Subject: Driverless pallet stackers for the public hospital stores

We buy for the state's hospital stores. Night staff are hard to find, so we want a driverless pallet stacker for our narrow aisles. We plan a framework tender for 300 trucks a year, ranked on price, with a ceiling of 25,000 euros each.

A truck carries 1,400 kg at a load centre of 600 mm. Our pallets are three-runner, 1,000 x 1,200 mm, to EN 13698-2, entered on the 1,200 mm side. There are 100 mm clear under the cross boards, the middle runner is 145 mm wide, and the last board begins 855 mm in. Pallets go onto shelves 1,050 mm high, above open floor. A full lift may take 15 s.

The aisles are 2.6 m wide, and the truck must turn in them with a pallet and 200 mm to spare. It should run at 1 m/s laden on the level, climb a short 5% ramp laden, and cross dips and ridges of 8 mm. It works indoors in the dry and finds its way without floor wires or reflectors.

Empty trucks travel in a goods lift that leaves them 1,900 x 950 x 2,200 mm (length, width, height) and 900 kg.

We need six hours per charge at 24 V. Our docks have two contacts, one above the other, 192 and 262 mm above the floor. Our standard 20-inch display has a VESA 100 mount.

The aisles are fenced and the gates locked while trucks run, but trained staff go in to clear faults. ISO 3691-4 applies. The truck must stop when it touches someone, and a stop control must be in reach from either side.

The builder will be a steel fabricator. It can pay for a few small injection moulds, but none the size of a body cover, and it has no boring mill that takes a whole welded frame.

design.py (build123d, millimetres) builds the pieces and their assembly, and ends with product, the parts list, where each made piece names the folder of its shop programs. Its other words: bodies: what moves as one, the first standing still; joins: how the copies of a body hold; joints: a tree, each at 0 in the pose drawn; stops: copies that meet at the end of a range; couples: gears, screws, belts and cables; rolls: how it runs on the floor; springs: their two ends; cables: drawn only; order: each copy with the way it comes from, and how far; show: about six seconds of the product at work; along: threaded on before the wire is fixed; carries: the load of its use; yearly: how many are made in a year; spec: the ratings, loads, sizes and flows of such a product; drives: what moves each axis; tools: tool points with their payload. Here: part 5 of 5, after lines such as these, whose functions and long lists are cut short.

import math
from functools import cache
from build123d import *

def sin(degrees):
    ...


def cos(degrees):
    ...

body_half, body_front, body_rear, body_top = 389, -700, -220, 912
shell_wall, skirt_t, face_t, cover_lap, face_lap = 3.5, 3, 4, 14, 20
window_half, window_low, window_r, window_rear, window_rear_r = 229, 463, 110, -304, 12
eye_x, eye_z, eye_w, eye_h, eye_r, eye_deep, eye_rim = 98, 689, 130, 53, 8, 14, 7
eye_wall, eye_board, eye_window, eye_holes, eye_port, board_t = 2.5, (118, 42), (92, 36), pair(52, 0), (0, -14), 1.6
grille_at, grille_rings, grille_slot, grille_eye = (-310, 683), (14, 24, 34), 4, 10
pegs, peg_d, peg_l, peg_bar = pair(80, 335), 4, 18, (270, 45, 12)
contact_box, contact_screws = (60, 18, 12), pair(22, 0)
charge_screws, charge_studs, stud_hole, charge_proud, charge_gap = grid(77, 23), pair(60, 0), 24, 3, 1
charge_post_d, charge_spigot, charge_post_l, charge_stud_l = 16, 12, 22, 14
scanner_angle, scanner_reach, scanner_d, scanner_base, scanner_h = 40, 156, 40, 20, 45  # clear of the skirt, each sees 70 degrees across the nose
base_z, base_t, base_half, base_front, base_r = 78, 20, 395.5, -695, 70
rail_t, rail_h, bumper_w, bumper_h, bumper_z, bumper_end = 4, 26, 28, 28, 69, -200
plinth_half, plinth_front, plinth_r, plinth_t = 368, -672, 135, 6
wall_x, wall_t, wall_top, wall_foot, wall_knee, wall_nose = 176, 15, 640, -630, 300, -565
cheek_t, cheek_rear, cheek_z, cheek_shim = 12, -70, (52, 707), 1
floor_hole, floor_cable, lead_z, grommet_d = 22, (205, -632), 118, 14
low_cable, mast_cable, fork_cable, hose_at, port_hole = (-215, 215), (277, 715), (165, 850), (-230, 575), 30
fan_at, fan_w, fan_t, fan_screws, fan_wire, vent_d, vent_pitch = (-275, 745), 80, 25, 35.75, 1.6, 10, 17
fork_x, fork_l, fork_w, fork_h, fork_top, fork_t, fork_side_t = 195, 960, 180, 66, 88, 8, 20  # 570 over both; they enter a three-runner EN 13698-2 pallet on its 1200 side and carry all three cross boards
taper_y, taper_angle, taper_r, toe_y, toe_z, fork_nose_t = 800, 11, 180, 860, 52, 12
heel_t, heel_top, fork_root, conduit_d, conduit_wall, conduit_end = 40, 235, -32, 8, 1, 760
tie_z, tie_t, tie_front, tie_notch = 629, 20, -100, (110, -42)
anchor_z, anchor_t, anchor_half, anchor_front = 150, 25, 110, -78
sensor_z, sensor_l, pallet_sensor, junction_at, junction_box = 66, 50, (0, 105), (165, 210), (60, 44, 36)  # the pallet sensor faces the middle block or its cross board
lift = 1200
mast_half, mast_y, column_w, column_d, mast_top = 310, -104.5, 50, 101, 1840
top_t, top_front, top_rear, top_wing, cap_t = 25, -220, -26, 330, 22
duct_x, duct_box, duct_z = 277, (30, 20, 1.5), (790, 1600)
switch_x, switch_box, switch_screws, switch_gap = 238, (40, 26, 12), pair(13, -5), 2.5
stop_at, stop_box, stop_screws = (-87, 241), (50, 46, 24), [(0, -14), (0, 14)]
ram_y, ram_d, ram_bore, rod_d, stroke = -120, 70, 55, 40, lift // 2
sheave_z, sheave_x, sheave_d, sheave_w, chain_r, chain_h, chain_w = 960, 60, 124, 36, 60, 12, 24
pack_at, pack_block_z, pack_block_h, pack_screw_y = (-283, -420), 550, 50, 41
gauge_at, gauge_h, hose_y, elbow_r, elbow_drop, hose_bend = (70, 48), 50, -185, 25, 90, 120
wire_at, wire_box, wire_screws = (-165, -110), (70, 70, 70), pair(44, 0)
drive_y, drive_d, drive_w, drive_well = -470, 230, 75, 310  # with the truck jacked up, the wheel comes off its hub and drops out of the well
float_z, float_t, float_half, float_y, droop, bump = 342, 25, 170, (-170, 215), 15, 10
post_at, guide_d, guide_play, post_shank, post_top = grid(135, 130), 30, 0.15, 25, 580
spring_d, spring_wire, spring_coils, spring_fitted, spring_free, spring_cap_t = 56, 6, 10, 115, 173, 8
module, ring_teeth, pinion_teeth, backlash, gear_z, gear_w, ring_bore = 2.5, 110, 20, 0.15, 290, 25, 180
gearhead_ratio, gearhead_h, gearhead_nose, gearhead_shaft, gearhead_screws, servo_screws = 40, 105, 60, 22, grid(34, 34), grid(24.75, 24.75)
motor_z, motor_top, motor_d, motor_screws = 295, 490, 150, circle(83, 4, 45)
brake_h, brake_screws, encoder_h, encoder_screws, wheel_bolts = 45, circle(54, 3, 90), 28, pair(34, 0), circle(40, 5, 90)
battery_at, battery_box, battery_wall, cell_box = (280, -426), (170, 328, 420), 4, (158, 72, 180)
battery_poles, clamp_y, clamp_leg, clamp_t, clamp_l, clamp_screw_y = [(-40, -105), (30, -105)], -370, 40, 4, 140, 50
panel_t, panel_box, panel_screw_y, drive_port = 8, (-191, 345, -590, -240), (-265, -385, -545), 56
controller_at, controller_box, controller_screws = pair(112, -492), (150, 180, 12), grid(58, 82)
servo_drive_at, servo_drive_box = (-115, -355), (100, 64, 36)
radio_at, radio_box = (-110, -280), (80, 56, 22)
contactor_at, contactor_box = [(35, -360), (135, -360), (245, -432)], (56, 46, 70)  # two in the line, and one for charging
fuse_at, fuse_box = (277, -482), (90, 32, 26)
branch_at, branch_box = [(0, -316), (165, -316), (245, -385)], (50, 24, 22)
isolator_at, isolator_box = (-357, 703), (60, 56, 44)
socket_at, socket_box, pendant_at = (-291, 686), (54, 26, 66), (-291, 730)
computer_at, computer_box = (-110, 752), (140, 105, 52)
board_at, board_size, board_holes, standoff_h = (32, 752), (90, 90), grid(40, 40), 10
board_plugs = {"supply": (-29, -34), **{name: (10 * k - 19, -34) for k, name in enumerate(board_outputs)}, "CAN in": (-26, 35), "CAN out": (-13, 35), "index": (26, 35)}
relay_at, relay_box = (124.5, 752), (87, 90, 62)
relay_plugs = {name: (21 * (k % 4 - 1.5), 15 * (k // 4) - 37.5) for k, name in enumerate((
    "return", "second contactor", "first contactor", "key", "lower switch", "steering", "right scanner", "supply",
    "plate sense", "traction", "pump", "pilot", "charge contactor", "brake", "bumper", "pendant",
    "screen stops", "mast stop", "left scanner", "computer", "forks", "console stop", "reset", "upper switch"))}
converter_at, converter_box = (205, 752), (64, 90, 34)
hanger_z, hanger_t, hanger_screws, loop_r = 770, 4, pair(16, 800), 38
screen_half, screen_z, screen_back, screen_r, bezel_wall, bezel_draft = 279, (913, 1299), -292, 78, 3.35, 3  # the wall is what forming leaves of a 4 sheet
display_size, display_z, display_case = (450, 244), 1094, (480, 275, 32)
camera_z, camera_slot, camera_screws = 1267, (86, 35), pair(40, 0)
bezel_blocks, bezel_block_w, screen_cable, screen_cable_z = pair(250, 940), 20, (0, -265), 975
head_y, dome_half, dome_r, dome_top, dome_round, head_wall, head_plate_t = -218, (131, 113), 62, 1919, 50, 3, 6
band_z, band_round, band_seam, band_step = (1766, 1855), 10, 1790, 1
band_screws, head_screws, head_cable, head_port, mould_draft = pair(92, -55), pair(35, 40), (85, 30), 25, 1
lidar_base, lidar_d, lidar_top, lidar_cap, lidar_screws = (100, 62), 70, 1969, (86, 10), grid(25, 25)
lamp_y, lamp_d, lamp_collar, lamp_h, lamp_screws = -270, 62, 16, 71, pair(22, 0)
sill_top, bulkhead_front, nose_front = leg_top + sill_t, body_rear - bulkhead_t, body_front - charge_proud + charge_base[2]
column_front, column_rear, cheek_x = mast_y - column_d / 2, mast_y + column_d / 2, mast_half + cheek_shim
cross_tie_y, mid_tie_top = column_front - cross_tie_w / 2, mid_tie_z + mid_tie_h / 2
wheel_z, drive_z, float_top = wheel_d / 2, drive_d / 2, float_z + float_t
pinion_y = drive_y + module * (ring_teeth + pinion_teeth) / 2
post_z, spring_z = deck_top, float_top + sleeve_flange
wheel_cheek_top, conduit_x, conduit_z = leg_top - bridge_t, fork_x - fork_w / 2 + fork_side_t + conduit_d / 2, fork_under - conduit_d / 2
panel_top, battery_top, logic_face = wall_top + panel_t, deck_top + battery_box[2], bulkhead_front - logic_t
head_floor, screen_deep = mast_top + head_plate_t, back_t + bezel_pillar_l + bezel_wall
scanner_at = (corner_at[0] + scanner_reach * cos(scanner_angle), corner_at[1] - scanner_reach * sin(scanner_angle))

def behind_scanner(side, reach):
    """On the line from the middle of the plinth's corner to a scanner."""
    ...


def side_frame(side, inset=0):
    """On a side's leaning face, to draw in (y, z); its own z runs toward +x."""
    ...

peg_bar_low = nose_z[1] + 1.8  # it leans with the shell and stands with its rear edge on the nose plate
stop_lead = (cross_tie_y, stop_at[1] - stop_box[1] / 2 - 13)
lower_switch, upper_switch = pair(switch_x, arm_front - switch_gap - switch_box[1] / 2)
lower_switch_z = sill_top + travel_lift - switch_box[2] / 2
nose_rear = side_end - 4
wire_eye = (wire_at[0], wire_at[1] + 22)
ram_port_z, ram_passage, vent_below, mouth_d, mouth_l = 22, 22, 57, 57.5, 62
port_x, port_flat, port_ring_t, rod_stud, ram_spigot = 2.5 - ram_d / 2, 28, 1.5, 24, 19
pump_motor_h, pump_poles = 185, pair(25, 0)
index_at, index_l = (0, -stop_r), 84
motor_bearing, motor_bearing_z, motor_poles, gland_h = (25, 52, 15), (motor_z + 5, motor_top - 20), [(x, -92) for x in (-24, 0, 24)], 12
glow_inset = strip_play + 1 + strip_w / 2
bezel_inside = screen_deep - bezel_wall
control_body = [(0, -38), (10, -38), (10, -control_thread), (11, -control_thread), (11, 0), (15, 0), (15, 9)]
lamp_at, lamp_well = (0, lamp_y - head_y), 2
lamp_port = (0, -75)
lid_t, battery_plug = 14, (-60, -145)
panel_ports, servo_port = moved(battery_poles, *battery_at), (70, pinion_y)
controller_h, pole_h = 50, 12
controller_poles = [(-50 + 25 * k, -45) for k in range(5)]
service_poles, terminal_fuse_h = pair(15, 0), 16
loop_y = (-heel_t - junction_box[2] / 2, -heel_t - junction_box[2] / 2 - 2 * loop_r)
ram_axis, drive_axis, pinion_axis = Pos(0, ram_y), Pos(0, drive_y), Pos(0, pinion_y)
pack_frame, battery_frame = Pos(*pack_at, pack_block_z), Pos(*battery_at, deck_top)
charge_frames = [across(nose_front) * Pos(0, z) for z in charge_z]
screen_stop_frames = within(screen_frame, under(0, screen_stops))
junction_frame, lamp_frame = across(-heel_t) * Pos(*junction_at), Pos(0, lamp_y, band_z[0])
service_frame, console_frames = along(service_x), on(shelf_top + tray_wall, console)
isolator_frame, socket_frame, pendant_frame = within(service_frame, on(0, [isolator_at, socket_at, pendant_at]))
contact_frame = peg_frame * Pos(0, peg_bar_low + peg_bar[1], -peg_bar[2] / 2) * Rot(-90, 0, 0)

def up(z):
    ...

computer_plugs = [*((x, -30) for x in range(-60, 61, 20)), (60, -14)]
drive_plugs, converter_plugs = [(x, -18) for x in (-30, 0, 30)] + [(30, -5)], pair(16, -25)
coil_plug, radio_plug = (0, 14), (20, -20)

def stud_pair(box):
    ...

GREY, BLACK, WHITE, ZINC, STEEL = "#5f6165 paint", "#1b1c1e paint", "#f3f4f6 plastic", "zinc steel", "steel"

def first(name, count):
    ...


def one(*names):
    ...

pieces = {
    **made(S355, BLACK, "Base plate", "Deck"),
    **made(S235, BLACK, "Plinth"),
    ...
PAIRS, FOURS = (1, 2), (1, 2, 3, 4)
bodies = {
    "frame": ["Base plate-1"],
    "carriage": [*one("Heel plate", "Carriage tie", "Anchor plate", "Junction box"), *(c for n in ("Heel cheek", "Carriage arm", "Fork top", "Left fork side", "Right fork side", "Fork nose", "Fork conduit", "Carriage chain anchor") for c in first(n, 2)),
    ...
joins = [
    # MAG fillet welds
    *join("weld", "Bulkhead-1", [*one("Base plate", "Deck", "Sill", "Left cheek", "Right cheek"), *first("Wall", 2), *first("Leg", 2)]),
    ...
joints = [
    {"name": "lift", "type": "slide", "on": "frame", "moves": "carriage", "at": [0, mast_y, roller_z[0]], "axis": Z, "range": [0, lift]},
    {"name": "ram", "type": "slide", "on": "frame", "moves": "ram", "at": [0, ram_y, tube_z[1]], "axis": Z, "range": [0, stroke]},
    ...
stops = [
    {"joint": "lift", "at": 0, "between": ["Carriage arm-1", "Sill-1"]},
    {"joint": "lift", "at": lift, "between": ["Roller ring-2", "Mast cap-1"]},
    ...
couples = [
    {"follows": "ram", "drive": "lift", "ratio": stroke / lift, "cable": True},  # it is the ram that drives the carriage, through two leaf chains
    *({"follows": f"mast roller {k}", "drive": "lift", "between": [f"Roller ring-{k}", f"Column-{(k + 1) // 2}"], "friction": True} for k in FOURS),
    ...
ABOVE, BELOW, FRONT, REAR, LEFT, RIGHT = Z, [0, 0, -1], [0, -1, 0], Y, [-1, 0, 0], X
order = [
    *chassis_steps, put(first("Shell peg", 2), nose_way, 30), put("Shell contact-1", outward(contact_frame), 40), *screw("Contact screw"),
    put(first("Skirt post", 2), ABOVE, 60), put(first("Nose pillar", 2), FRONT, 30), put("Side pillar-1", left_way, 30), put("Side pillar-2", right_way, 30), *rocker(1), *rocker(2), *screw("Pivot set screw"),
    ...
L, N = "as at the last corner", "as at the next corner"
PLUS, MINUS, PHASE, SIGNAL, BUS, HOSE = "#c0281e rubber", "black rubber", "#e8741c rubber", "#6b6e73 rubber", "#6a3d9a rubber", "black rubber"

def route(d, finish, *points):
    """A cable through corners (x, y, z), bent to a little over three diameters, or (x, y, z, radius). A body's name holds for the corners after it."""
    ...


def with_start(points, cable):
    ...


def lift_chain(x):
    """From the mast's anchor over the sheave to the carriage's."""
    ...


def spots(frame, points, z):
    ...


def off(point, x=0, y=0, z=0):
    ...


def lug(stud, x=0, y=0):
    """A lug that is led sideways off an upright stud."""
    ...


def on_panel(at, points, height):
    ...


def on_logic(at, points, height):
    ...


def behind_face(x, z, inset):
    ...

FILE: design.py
battery_minus, battery_plus = spots(battery_frame, battery_poles, battery_box[2] + 16)
*phases, traction_minus, traction_plus = on_panel(controller_at[0], controller_poles, controller_h + pole_h)
pump_plus, *pump_outputs, pump_minus = on_panel(controller_at[1], controller_poles[:4], controller_h + pole_h)
traction_plug, pump_plug = (on_panel(at, [(x, 50) for x in range(-24, 25, 12)], controller_h + pole_h) for at in controller_at)
second_studs, first_studs, charge_contacts = (on_panel(at, stud_pair(contactor_box), contactor_box[2] + pole_h) for at in contactor_at)
second_coil, first_coil, charge_coil = (on_panel(at, [coil_plug], contactor_box[2] + 8)[0] for at in contactor_at)
main_fuse = on_panel(fuse_at, stud_pair(fuse_box), fuse_box[2] + pole_h)
steering_fuse, logic_fuse, sense_fuse = (on_panel(at, stud_pair(branch_box), branch_box[2] + pole_h) for at in branch_at)
isolator_in, isolator_out = spots(isolator_frame, service_poles, -isolator_box[2] - pole_h)
socket_plus, socket_minus = spots(socket_frame, service_poles, -socket_box[2] - pole_h)
key_back, stop_back, reset_back, pendant_back = (tuple((frame * up(control_body[0][1])).position) for frame in (*console_frames, pendant_frame))
steering_plugs, computer_ports = on_panel(servo_drive_at, drive_plugs, servo_drive_box[2] + 8), on_logic(computer_at, computer_plugs, computer_box[2] + 8)
converter_in, converter_out = on_logic(converter_at, converter_plugs, converter_box[2] + 8)
safety_port = dict(zip(relay_plugs, on_logic(relay_at, relay_plugs.values(), relay_box[2] + 8)))
board_port = dict(zip(board_plugs, on_logic(board_at, board_plugs.values(), standoff_h + board_t)))
motor_glands, pump_studs = spots(drive_axis, motor_poles, motor_top + gland_h), spots(pack_frame, pump_poles, pack_block_h + pump_motor_h + 14)
plate_studs = [spots(frame, [(stud[0] + math.copysign(4, stud[0]), 5)], -charge_post_l - 3)[0] for frame, stud in zip(charge_frames, charge_studs)]
left_stop, right_stop = (tuple((frame * up(-23)).position) for frame in screen_stop_frames)
junction = tuple((junction_frame * up(junction_box[2] / 2)).position)
coil_z, coil_out, coil_in, coil_front = motor_top + 86, 94, -74, drive_y - 82


def drive_lead(d, finish, start, level, rise, *corners):
    """Lies in one loose turn, 520 long, over the motor and rises through the port. Steering bends it between R65 and R110, and doesn't twist it."""
    z = coil_z + level
    turning = route(d, finish, "drive unit", start, (L, L, z), (coil_out, L, L), (L, drive_y, L))
    still = route(d, finish, (coil_in, drive_y, z), (L, coil_front, L, 36), (rise[0], L, L, 32), (L, drive_y + rise[1], L), *corners)
    return with_start(turning["through"], still)


def charge_lead(finish, k, *corners):
    """Rises outside the studs, between the nose plate and the floating plate."""
    x, z = charge_studs[k][0], plate_studs[k][2]
    return route(11, finish, plate_studs[k], (1.4 * x, body_front + 47, z + 30), (L, L, float_top + 40), (x, wall_foot + 18, motor_top + 30), *corners)


def shell_lead(x, *corners):
    """Tied inside the shell, from its contact pad to a lamp."""
    pad_top = peg_bar_low + peg_bar[1] + 1.5 * contact_box[2]
    return route(4, SIGNAL, behind_face(x, pad_top, shell_wall + 2.5), behind_face(x, pad_top + 15, shell_wall + 2.5), behind_face(x, window_low - 50, 15), *corners)


def eye_lead(s):
    x, z, board = s * eye_x, eye_z + eye_port[1], shell_wall + face_t + eye_deep + board_t
    return shell_lead(s * 8, behind_face(x, z - 70, 15), behind_face(x, z - 30, board + 15), behind_face(x, z, board + 15), behind_face(x, z, board))


def lamp_lead(x, *corners):
    """From the chassis's contact block to the interface board."""
    return route(4, SIGNAL, spots(contact_frame, [(x, contact_box[1] / 2)], contact_box[2] / 2)[0], (L, drive_y + float_y[0] - 13, peg_bar_low + peg_bar[1] + 2), (L, L, motor_top), *corners)


def scanner_lead(s, *corners):
    reach = math.dist(behind_scanner(1, 0), scanner_at) - scanner_d / 2
    return route(4, SIGNAL, (*behind_scanner(s, reach), lead_z), (*behind_scanner(s, plinth_r - 30), lead_z), (s * (floor_cable[0] + 5), floor_cable[1], L), *corners)


def mast_lead(lane, z, *corners):
    """Down the gusset's inner face and the duct, and through the bulkhead."""
    return [(duct_x, column_front - duct_box[1] / 2 + lane, z), (L, L, mast_cable[1] - lane), *corners]


def fork_lead(s, *corners):
    """From a tip's sensor through the fork's conduit."""
    return route(4, SIGNAL, "carriage", (s * fork_x, nose_rear - sensor_l - 8, sensor_z), (L, taper_y + 80, L), (s * conduit_x, conduit_end + 20, conduit_z), (L, -heel_t - 15, L), *corners)


def fork_loop():
    """Hangs in a loop, whose bight rises half as fast as the forks."""
    x, bight = fork_cable[0], sill_top + loop_r + 10
    start = [["carriage", list(off(junction, z=-junction_box[1] / 2 - 25)), BELOW]]
    return start + [["ram", [x, loop_y[0] - loop_r * (1 - cos(a)), bight - loop_r * sin(a)], [0, -sin(a), -cos(a)]] for a in (0, 90, 180)]


# Rails. Traction, 25.6 V from the battery: 250 A fuse, isolator, two line contactors in series, 35 mm2; 200 A peak to the traction controller,
#   150 A to the pump controller, 20 A (60 A peak and fuse, 10 mm2) to the steering drive.
#   Charging, behind the isolator: 200 A by the plates and their contactor, or 175 A by the socket and its own fuse.
#   Key, 25.6 V 10 A from ahead of the contactors through the logic fuse and the key switch: the converter and, by way of the safety controller,
#   the coils, the brake and the three drives' key inputs, by which they precharge before the contactors close and stay awake when these open.
#   The coils' and the brake's 2 A go back to battery minus by the safety controller's return lead.
#   Logic, 24 V 6 A from the isolated converter: computer (with radio, lidar, display, camera and height encoder), safety controller (with
#   both scanners, the lift switches and the fork sensors) and interface board (2 A fuse).
# Traction motor: three 25 mm2 phases from the traction controller, which reads the encoder. Steering motor and its encoder: one hybrid cable
#   from the steering drive. Pump motor, lowering valve and pressure sensor: at the pump controller, which shuts the valve when the chains go slack.
# Each drive's control lead carries its key supply and two safe-torque-off channels, and brings back the encoder's tracks. From these and the
#   computer's docking request the safety controller chooses the scanners' fields. A slow field makes the computer slow the truck, at 0.05 g at most.
#   A stop field takes the torque off and lets the brake fall in, and the truck goes on when it is clear.
# The safety controller stops the truck in the same way if it runs over 0.3 m/s forks first, or with the lower lift switch clear (forks above the
#   travel height, or a broken lead), or if a tip sensor finds something within 300; from that speed it stands in 110. It ends the lift at the
#   upper switch, and bars travel if the height encoder and the switches disagree.
# With the forks above the travel height, the traction controller holds driving and braking to 184 N m at the wheel, which is 1.6 kN.
# All four stop buttons and the bumper do the same, shut the lowering valve and drop all three contactors, whose mirror contacts are read back in
#   the coils' leads; only the reset button closes them again. A plug in the charging socket opens its pilot loop and bars travel. The pendant
#   drives the truck by hand, and frees the brake for towing.
# The safety controller closes the charge contactor only at a standstill, once the sense lead (1 A fuse) finds the dock's pilot voltage on the
#   plates. It bars travel until the mirror contact is back and the plates are dead.
# The stop buttons, the bumper, the lift switches and the speed limits have a safety rating; the scanners and the fork sensors have none.
# Interface board: outputs to eyes and strip (through the shell's contacts), warning lamp, speaker and fan; input from the steering index.
# CAN runs height encoder, computer, steering drive, traction controller, pump controller, interface board, battery manager.
# Each lead ends in a crimped lug or a keyed plug and is tied down every 300; lugs, plugs and ties are not drawn
cables = [
    lift_chain(-sheave_x), lift_chain(sheave_x),  # lift chains
    route(14, HOSE, (hose_at[0], hose_y, hose_at[1] - elbow_drop), (L, L, 420, hose_bend), (N, N, 215, hose_bend), (port_x - port_ring_t - 18, ram_y, sill_top + ram_port_z + 33)),  # pressure hose, EN 853 1SN DN 6, drawn as a cable
    route(0.8, STEEL, (*wire_eye, sill_top + wire_box[2] + 14), "carriage", (*wire_eye, tie_z)),  # draw wire
    route(11, PLUS, battery_plus, (L, L, 722), (N, N, L), main_fuse[0]),  # battery to fuse
    route(11, PLUS, lug(main_fuse[1], y=1), (L, -475, L), (N, -395, N), off(isolator_in, pole_h / 2, -7)),  # fuse to isolator
    route(11, PLUS, isolator_out, (280, L, L), (170, N, N), lug(first_studs[1], x=1)),  # isolator to the line contactors
    route(11, PLUS, lug(first_studs[0], x=-1.15), lug(second_studs[1], x=1.15)),
    route(11, PLUS, second_studs[0], (L, L, 766), (2, -403, 766), (N, N, 746), traction_plus),  # contactors to the controllers
    route(11, PLUS, lug(traction_plus, x=1.15), lug(pump_plus, x=-1.15)),
    route(11, MINUS, battery_minus, (L, L, 746), (N, N, L), pump_minus),  # battery to the controllers
    route(11, MINUS, lug(pump_minus, y=-1.15), (L, -585, L), (N, L, L), lug(traction_minus, y=-1.15)),
    drive_lead(10, PHASE, motor_glands[0], 24, (0, -6), (L, L, 775), (-60, -502, L), (N, N, 742), phases[1]),  # traction motor
    drive_lead(10, PHASE, motor_glands[1], 12, (0, 6), (L, L, 731), (-64, -490, L), (N, N, 748), phases[0]),
    drive_lead(10, PHASE, motor_glands[2], 0, (0, 18), (L, L, 764), (-49, -505, L), (N, N, 742), phases[2]),
    route(10, PHASE, pump_outputs[0], (L, L, 820), (-100, -474, L), (N, N, 835), pump_studs[1]),  # pump motor
    route(10, PHASE, pump_outputs[1], (L, L, 831), (-135, -470, L), (N, N, 832), pump_studs[0]),
    charge_lead(MINUS, 0, (L, L, 745), (N, N, 747), traction_minus),  # charging plates
    charge_lead(PLUS, 1, (L, L, 747), (115, L, L), (N, N, 770), charge_contacts[0]),
    route(11, PLUS, charge_contacts[1], (L, L, 769), (N, N, L), first_studs[1]),
    route(11, PLUS, off(socket_plus, -terminal_fuse_h), (220, L, L), (209, -355, 734), (N, -408, N), lug(charge_contacts[1], y=1)),  # charging socket
    route(11, MINUS, socket_minus, (240, L, L), (211, -327, 680), (183, -499, 707), (180, N, N), lug(pump_minus, x=1.15)),
    route(6, PLUS, lug(second_studs[0], y=1), (L, -337, L), (N, N, 710), steering_fuse[1]),  # steering drive
    route(6, PLUS, steering_fuse[0], (L, L, 702), (N, N, 737), off(steering_plugs[1], x=4)),

    route(6, MINUS, lug(traction_minus, y=1.15), (L, -520, L), (-118, -444, 715), (N, N, L), off(steering_plugs[1], x=-4)),
    route(8, PHASE, "float plate", (44, pinion_y, float_top + gearhead_h + 81), (*servo_port, L), "frame", (L, L, 721), (-23, -333, L), (N, N, 718), steering_plugs[2]),  # steering motor
    route(4, PLUS, lug(first_studs[1], y=1), (L, -337, L), (N, N, 699), logic_fuse[0]),  # key switch
    route(4, PLUS, logic_fuse[1], (L, L, 698), (103, -367, 820), (N, N, L), off(key_back, x=-4)),
    route(4, PLUS, off(key_back, x=4), (L, L, 806), (N, -300, L), (L, L, N), off(converter_in, x=-5.5)),  # converter
    route(4, PLUS, converter_in, (L, -297, L), (176, -324, 722), (N, L, N), safety_port["key"]),
    route(4, MINUS, lug(pump_minus, y=1.15), (L, -515, L), (176, -362, 707), (N, -294, N), off(converter_in, x=5.5, z=2.5)),
    route(4, MINUS, off(converter_in, x=5.5, z=-2.5), (L, -293, L), (185, -308, 697), (106, -333, 695), (N, L, N), safety_port["return"]),  # return of the coils and the brake
    route(5, SIGNAL, off(converter_out, x=-5.5), (L, -298, L), (178, -327, 727), (N, L, N), safety_port["supply"]),  # logic supply
    route(5, SIGNAL, converter_out, (L, -303, L), (L, -293, 685), (N, -270, L), (L, L, N), board_port["supply"]),
    route(5, SIGNAL, off(converter_out, x=5.5), (L, -298, L), (L, -317, 801), (N, -339, L), (L, L, N), computer_ports[6]),
    route(5, BUS, safety_port["computer"], (L, -380, L), (N, -326, 800), (L, L, N), computer_ports[7]),  # safety controller to computer
    route(4, SIGNAL, first_coil, (L, L, 749), (105, -326, 735), (N, -323, N), safety_port["first contactor"]),  # coils and mirror contacts
    route(4, SIGNAL, second_coil, (L, L, 739), (50, -342, 740), (N, -322, N), safety_port["second contactor"]),
    route(4, SIGNAL, charge_coil, (L, L, 747), (178, -327, 788), (N, -350, N), safety_port["charge contactor"]),
    route(4, PLUS, lug(charge_contacts[0], x=-1), (200, L, L), (200, -393, 705), (N, N, L), sense_fuse[0]),  # the plates' voltage
    route(4, PLUS, sense_fuse[1], (L, L, 696), (165, -397, 779), (N, -321, N), safety_port["plate sense"]),
    route(5, SIGNAL, traction_plug[4], (L, L, 726), (49, -364, 736), (N, -326, N), safety_port["traction"]),  # control leads
    route(5, SIGNAL, pump_plug[4], (L, L, 726), (135, -371, 738), (N, -326, N), safety_port["pump"]),
    route(5, SIGNAL, steering_plugs[3], (L, L, 715), (-61, -374, 743), (18, -360, 754), (N, -325, N), safety_port["steering"]),
    drive_lead(4, SIGNAL, (38, drive_y - 40, motor_top + brake_h), 42, (-5, -17), (L, L, 671), (60, -452, 733), (N, -356, N), safety_port["brake"]),  # brake
    drive_lead(5, SIGNAL, (18, drive_y - 19, motor_top + brake_h + encoder_h), 34, (5, -17), (L, L, 698), (-20, -477, L), (N, N, 735), traction_plug[3]),  # traction encoder
    route(4, SIGNAL, stop_back, (L, L, 822), (N, -324, N), safety_port["console stop"]),  # stop button on the console
    route(4, SIGNAL, off(left_stop, 10), (-170, L, L), (-140, L, 1235.5), (140, L, L), (170, L, N), off(right_stop, -10)),  # stop buttons on the screen, in series
    route(4, SIGNAL, off(right_stop, 10), (252, L, L), (L, L, 1040), (L, screen_back - 14, 1000), (L, L, screen_cable_z - 6), (screen_cable[0] + 2, L, L), (L, screen_cable[1] - 5.5, L),
          (L, L, 846), (58, -288, 826), (80, -340, 810), (N, -330, N), safety_port["screen stops"]),
    route(4, SIGNAL, reset_back, (L, L, 822), (N, -338, N), safety_port["reset"]),  # reset button
    route(5, SIGNAL, pendant_back, (291, L, L), (217, -318, 745), (N, -330, N), safety_port["pendant"]),  # pendant socket
    route(4, SIGNAL, spots(socket_frame, [(0, 8)], -socket_box[2])[0], (266, L, L), (178, -333, 729), (N, -327, N), safety_port["pilot"]),  # charging socket's pilot
    scanner_lead(1, (L, L, 660), (177, -440, 743), (160, -367, 737), (N, -322, N), safety_port["right scanner"]),  # scanners
    scanner_lead(-1, (L, L, 720), (-132, -516, L), (N, -324, N), safety_port["left scanner"]),
    route(4, MINUS, (floor_cable[0], base_front - rail_t - 6, bumper_z + bumper_h), (L, L, lead_z), (floor_cable[0] - 4, floor_cable[1], L), (L, L, 772), (N, -424, N), safety_port["bumper"]),  # bumper
    route(4, SIGNAL, (-cheek_x - cheek_t - 3, stop_at[0] - 19, stop_at[1] - stop_box[1] / 2), (L, L, stop_lead[1]), (-cheek_x - cheek_t - 12, stop_lead[0], L), (low_cable[0] - 40, L, L), (low_cable[0] - 6, L, low_cable[1]), (L, bulkhead_front - 40, L), (L, L, 720), (L, -352, L), (N, L, N), safety_port["mast stop"]),  # stop switch on the mast
    route(5, SIGNAL, spots(pack_frame, [(-20, 91)], pack_block_h + 12)[0], (L, L, 690), (-26, -354, 746), (N, N, 726), pump_plug[0]),  # lowering valve
    route(5, SIGNAL, spots(pack_frame, [gauge_at], pack_block_h + gauge_h)[0], (L, L, 690), (42, -407, 713), (N, N, 732), pump_plug[1]),  # pressure sensor
    route(5, BUS, (wire_at[0], wire_at[1] - wire_box[1] / 2, sill_top + 58), (L, cross_tie_y + 10, L), (low_cable[0] + 6, cross_tie_y - 10, low_cable[1]), (L, bulkhead_front - 25, L), (L, L, N), (-205, -317, L), (N, L, L), computer_ports[0]),  # CAN
    route(5, BUS, computer_ports[1], (L, -316, L), (N, N, 708), off(steering_plugs[0], x=-4)),
    route(5, BUS, off(steering_plugs[0], x=4), (L, L, 710), (N, N, 733), traction_plug[0]),
    route(5, BUS, traction_plug[2], (L, L, 728), (12, -442, L), (N, N, L), pump_plug[2]),
    route(5, BUS, pump_plug[3], (L, L, 726), (N, -280, N), board_port["CAN in"]),
    route(5, BUS, spots(battery_frame, [battery_plug], battery_box[2] + 8)[0], (L, L, battery_top + 28), (L, panel_box[2] - 18, L), (L, L, 660), (191, -450, 720), (N, -268, N), board_port["CAN out"]),
    route(5, SIGNAL, on_panel(radio_at, [radio_plug], radio_box[2] + 8)[0], (L, L, 690), (-113, -317, 709), (N, L, N), computer_ports[2]),  # radio
    route(4, SIGNAL, spots(side_frame(-1, skirt_t), [grille_at], 26)[0], (-230, L, L), (L, -276, 691), (N, L, L), (L, L, N), board_port["speaker"]),  # speaker
    route(4, SIGNAL, (fan_at[0], bulkhead_front - fan_t / 2, fan_at[1] + fan_w / 2), (L, L, 808), (N, -280, L), (L, L, N), board_port["fan"]),  # fan
    eye_lead(-1), eye_lead(1),  # eyes and light strip, in the shell
    shell_lead(0, behind_face(0, window_low - 25, 26), behind_face(0, window_low + glow_inset, 26), behind_face(0, window_low + glow_inset, shell_wall + face_t + 3)),
    lamp_lead(-10, (L, -596, 649), (-9, -483, 681), (-5, -400, 697), (N, -266, N), board_port["left eye"]),  # and in the chassis
    lamp_lead(0, (L, -596, 649), (-10, -454, 696), (4, -340, 712), (N, -266, N), board_port["right eye"]),
    lamp_lead(10, (L, -596, 650), (-21, -551, 676), (3, -330, 687), (N, -266, N), board_port["strip"]),
    route(5, SIGNAL, (48, screen_back - 14, camera_z), (80, L, L), (L, L, screen_cable_z), (screen_cable[0] + 4, L, L), (L, screen_cable[1], L), (L, L, 826), (-14, -288, 812), (N, -319, 747), (L, L, N), computer_ports[3]),  # camera
    route(7, SIGNAL, (screen_cable[0] - 4, screen_back - bezel_inside + display_case[2], screen_cable_z), (L, screen_cable[1], L), (L, L, 840), (N, -323, L), (L, L, N), computer_ports[4]),  # display
    route(6, SIGNAL, (lidar_base[0] / 2 - 1, head_y, head_floor + 30), (head_cable[0] - 12, L, L), (head_cable[0] - 3, head_y + head_cable[1] + 4, L), (L, L, N), *mast_lead(5, mast_top - 58, (L, -255, L), (234, -309, 803), (N, -321, 789), (L, L, N), computer_ports[5])),  # lidar
    route(4, SIGNAL, (0, lamp_y, band_z[0] - lamp_well), (L, L, band_z[0] + 25), (0, head_y + lamp_port[1], mast_top - 20), (L, L, head_floor + 15), (head_cable[0] + 4, L, L), (L, head_y + head_cable[1] - 5, L), (L, L, N), *mast_lead(-0.5, mast_top - 50, (L, -248, L), (240, -286, 800), (N, -274, 800), (L, L, N), board_port["lamp"])),  # warning lamp
    route(4, SIGNAL, (upper_switch[0] + switch_box[0] / 2, N, N), *mast_lead(-5, mast_top - top_t - switch_box[2] / 2, (L, -246, L), (250, -275, 814), (190, -330, 815), (N, -327, N), safety_port["upper switch"])),  # upper lift switch
    route(4, SIGNAL, (lower_switch[0], lower_switch[1] - switch_box[1] / 2, lower_switch_z + 6), (L, body_rear + 22, L), (low_cable[0], L, low_cable[1] + 7), (L, bulkhead_front - 15, L), (L, L, 676), (20, -266, L), (65, -330, 703), (N, -324, N), safety_port["lower switch"]),  # lower lift switch
    route(4, SIGNAL, "float plate", (0, drive_y + index_at[1], gear_z + index_l + 10), (L, L, float_top + 40), "frame", (40, L, motor_top - 20), (25, L, motor_top + 40), (L, L, 760), (N, -270, N), board_port["index"]),  # steering index
    with_start(fork_loop(), route(6, MINUS, (fork_cable[0], loop_y[1], hanger_z - 8), (L, L, fork_cable[1]), (L, -256, L), (126, -302, 835), (N, -343, 826), (L, L, N), safety_port["forks"])),  # fork loop
    fork_lead(1, (L, L, 110), (junction[0] - 22, L, 150), (L, L, junction[2] - junction_box[1] / 2)),  # fork sensors
    fork_lead(-1, (L, L, 150), (L, N, N), off(junction, -junction_box[0] / 2, 12, -14)),
    route(4, SIGNAL, "carriage", (pallet_sensor[0] + 4, -sensor_l - 4, pallet_sensor[1]), (anchor_half + 11, L, L), (L, N, N), off(junction, -junction_box[0] / 2, -13)),  # pallet sensor
]


def hoist(height):
    return {"lift": height, **{f"sheave {k}": round(math.degrees(height / 2 / chain_r)) for k in PAIRS}}


product = {
    "name": "Driverless narrow-aisle pallet stacker, 1400 kg",
    "yearly": 300,
    "pieces": pieces,
    "bodies": bodies,
    "joins": joins,
    "joints": joints,
    "stops": stops,
    "couples": couples,
    "springs": [{"copy": f"Drive spring-{k}", "from": ["float plate", [x, drive_y + y, spring_z]], "to": ["frame", [x, drive_y + y, spring_z + spring_fitted]]} for k, (x, y) in zip(FOURS, post_at)],
    "rolls": {"along": FRONT, "driven_by": "traction",
              "wheels": [["traction", "Drive tread-1"], *([f"load wheel {k}", f"Load tyre-{k}"] for k in FOURS), *([f"caster wheel {k}", f"Caster tread-{k}"] for k in PAIRS)]},
    "drives": [
        {"joint": "traction", "by": one("Traction stator", "Traction rotor"), "rated": 136, "peak": 330, "speed": 600, "brake": True},  # 4.8 N m x 30 x 0.95; 1.2 m/s
        {"joint": "steering", "by": one("Steering stator", "Steering rotor"), "rated": 200, "peak": 400, "speed": 80},  # 1.27 N m x 220, held to what the gearhead bears
        {"joint": "lift", "by": one("Ram tube", "Ram rod"), "rated": 17000, "peak": 18500, "speed": 90, "brake": True},  # 16 MPa on a 55 bore through 2:1 chains; no brake but shut seat valves hold it
    ],
    "tools": [{"on": "Fork top-1", "at": [0, 600, fork_top], "payload_kg": 1400}],
    "carries": [{"on": first("Fork top", 2), "newtons": 13700}],
    "cables": cables,
    "order": order,
    "show": [
        {"move": {"traction": -300}, "seconds": 1.2},
        {"move": hoist(150), "seconds": 0.5},
        {"move": {"traction": 0}, "seconds": 1.2},
        {"move": {"steering": 90, "caster 1": 80, "caster 2": 100}, "seconds": 0.6},
        {"move": {"steering": 0, "caster 1": 0, "caster 2": 0}, "seconds": 0.6},
        {"move": hoist(lift), "seconds": 1.8},
        {"move": hoist(0), "seconds": 1.4},
    ],
    "spec": {"size": [1687, 855, 1980], "grams": 850000, "volts": 24, "watts": 800, "run_hours": 6, "mates": [["Screen back-1", "VESA 100"]]},
}
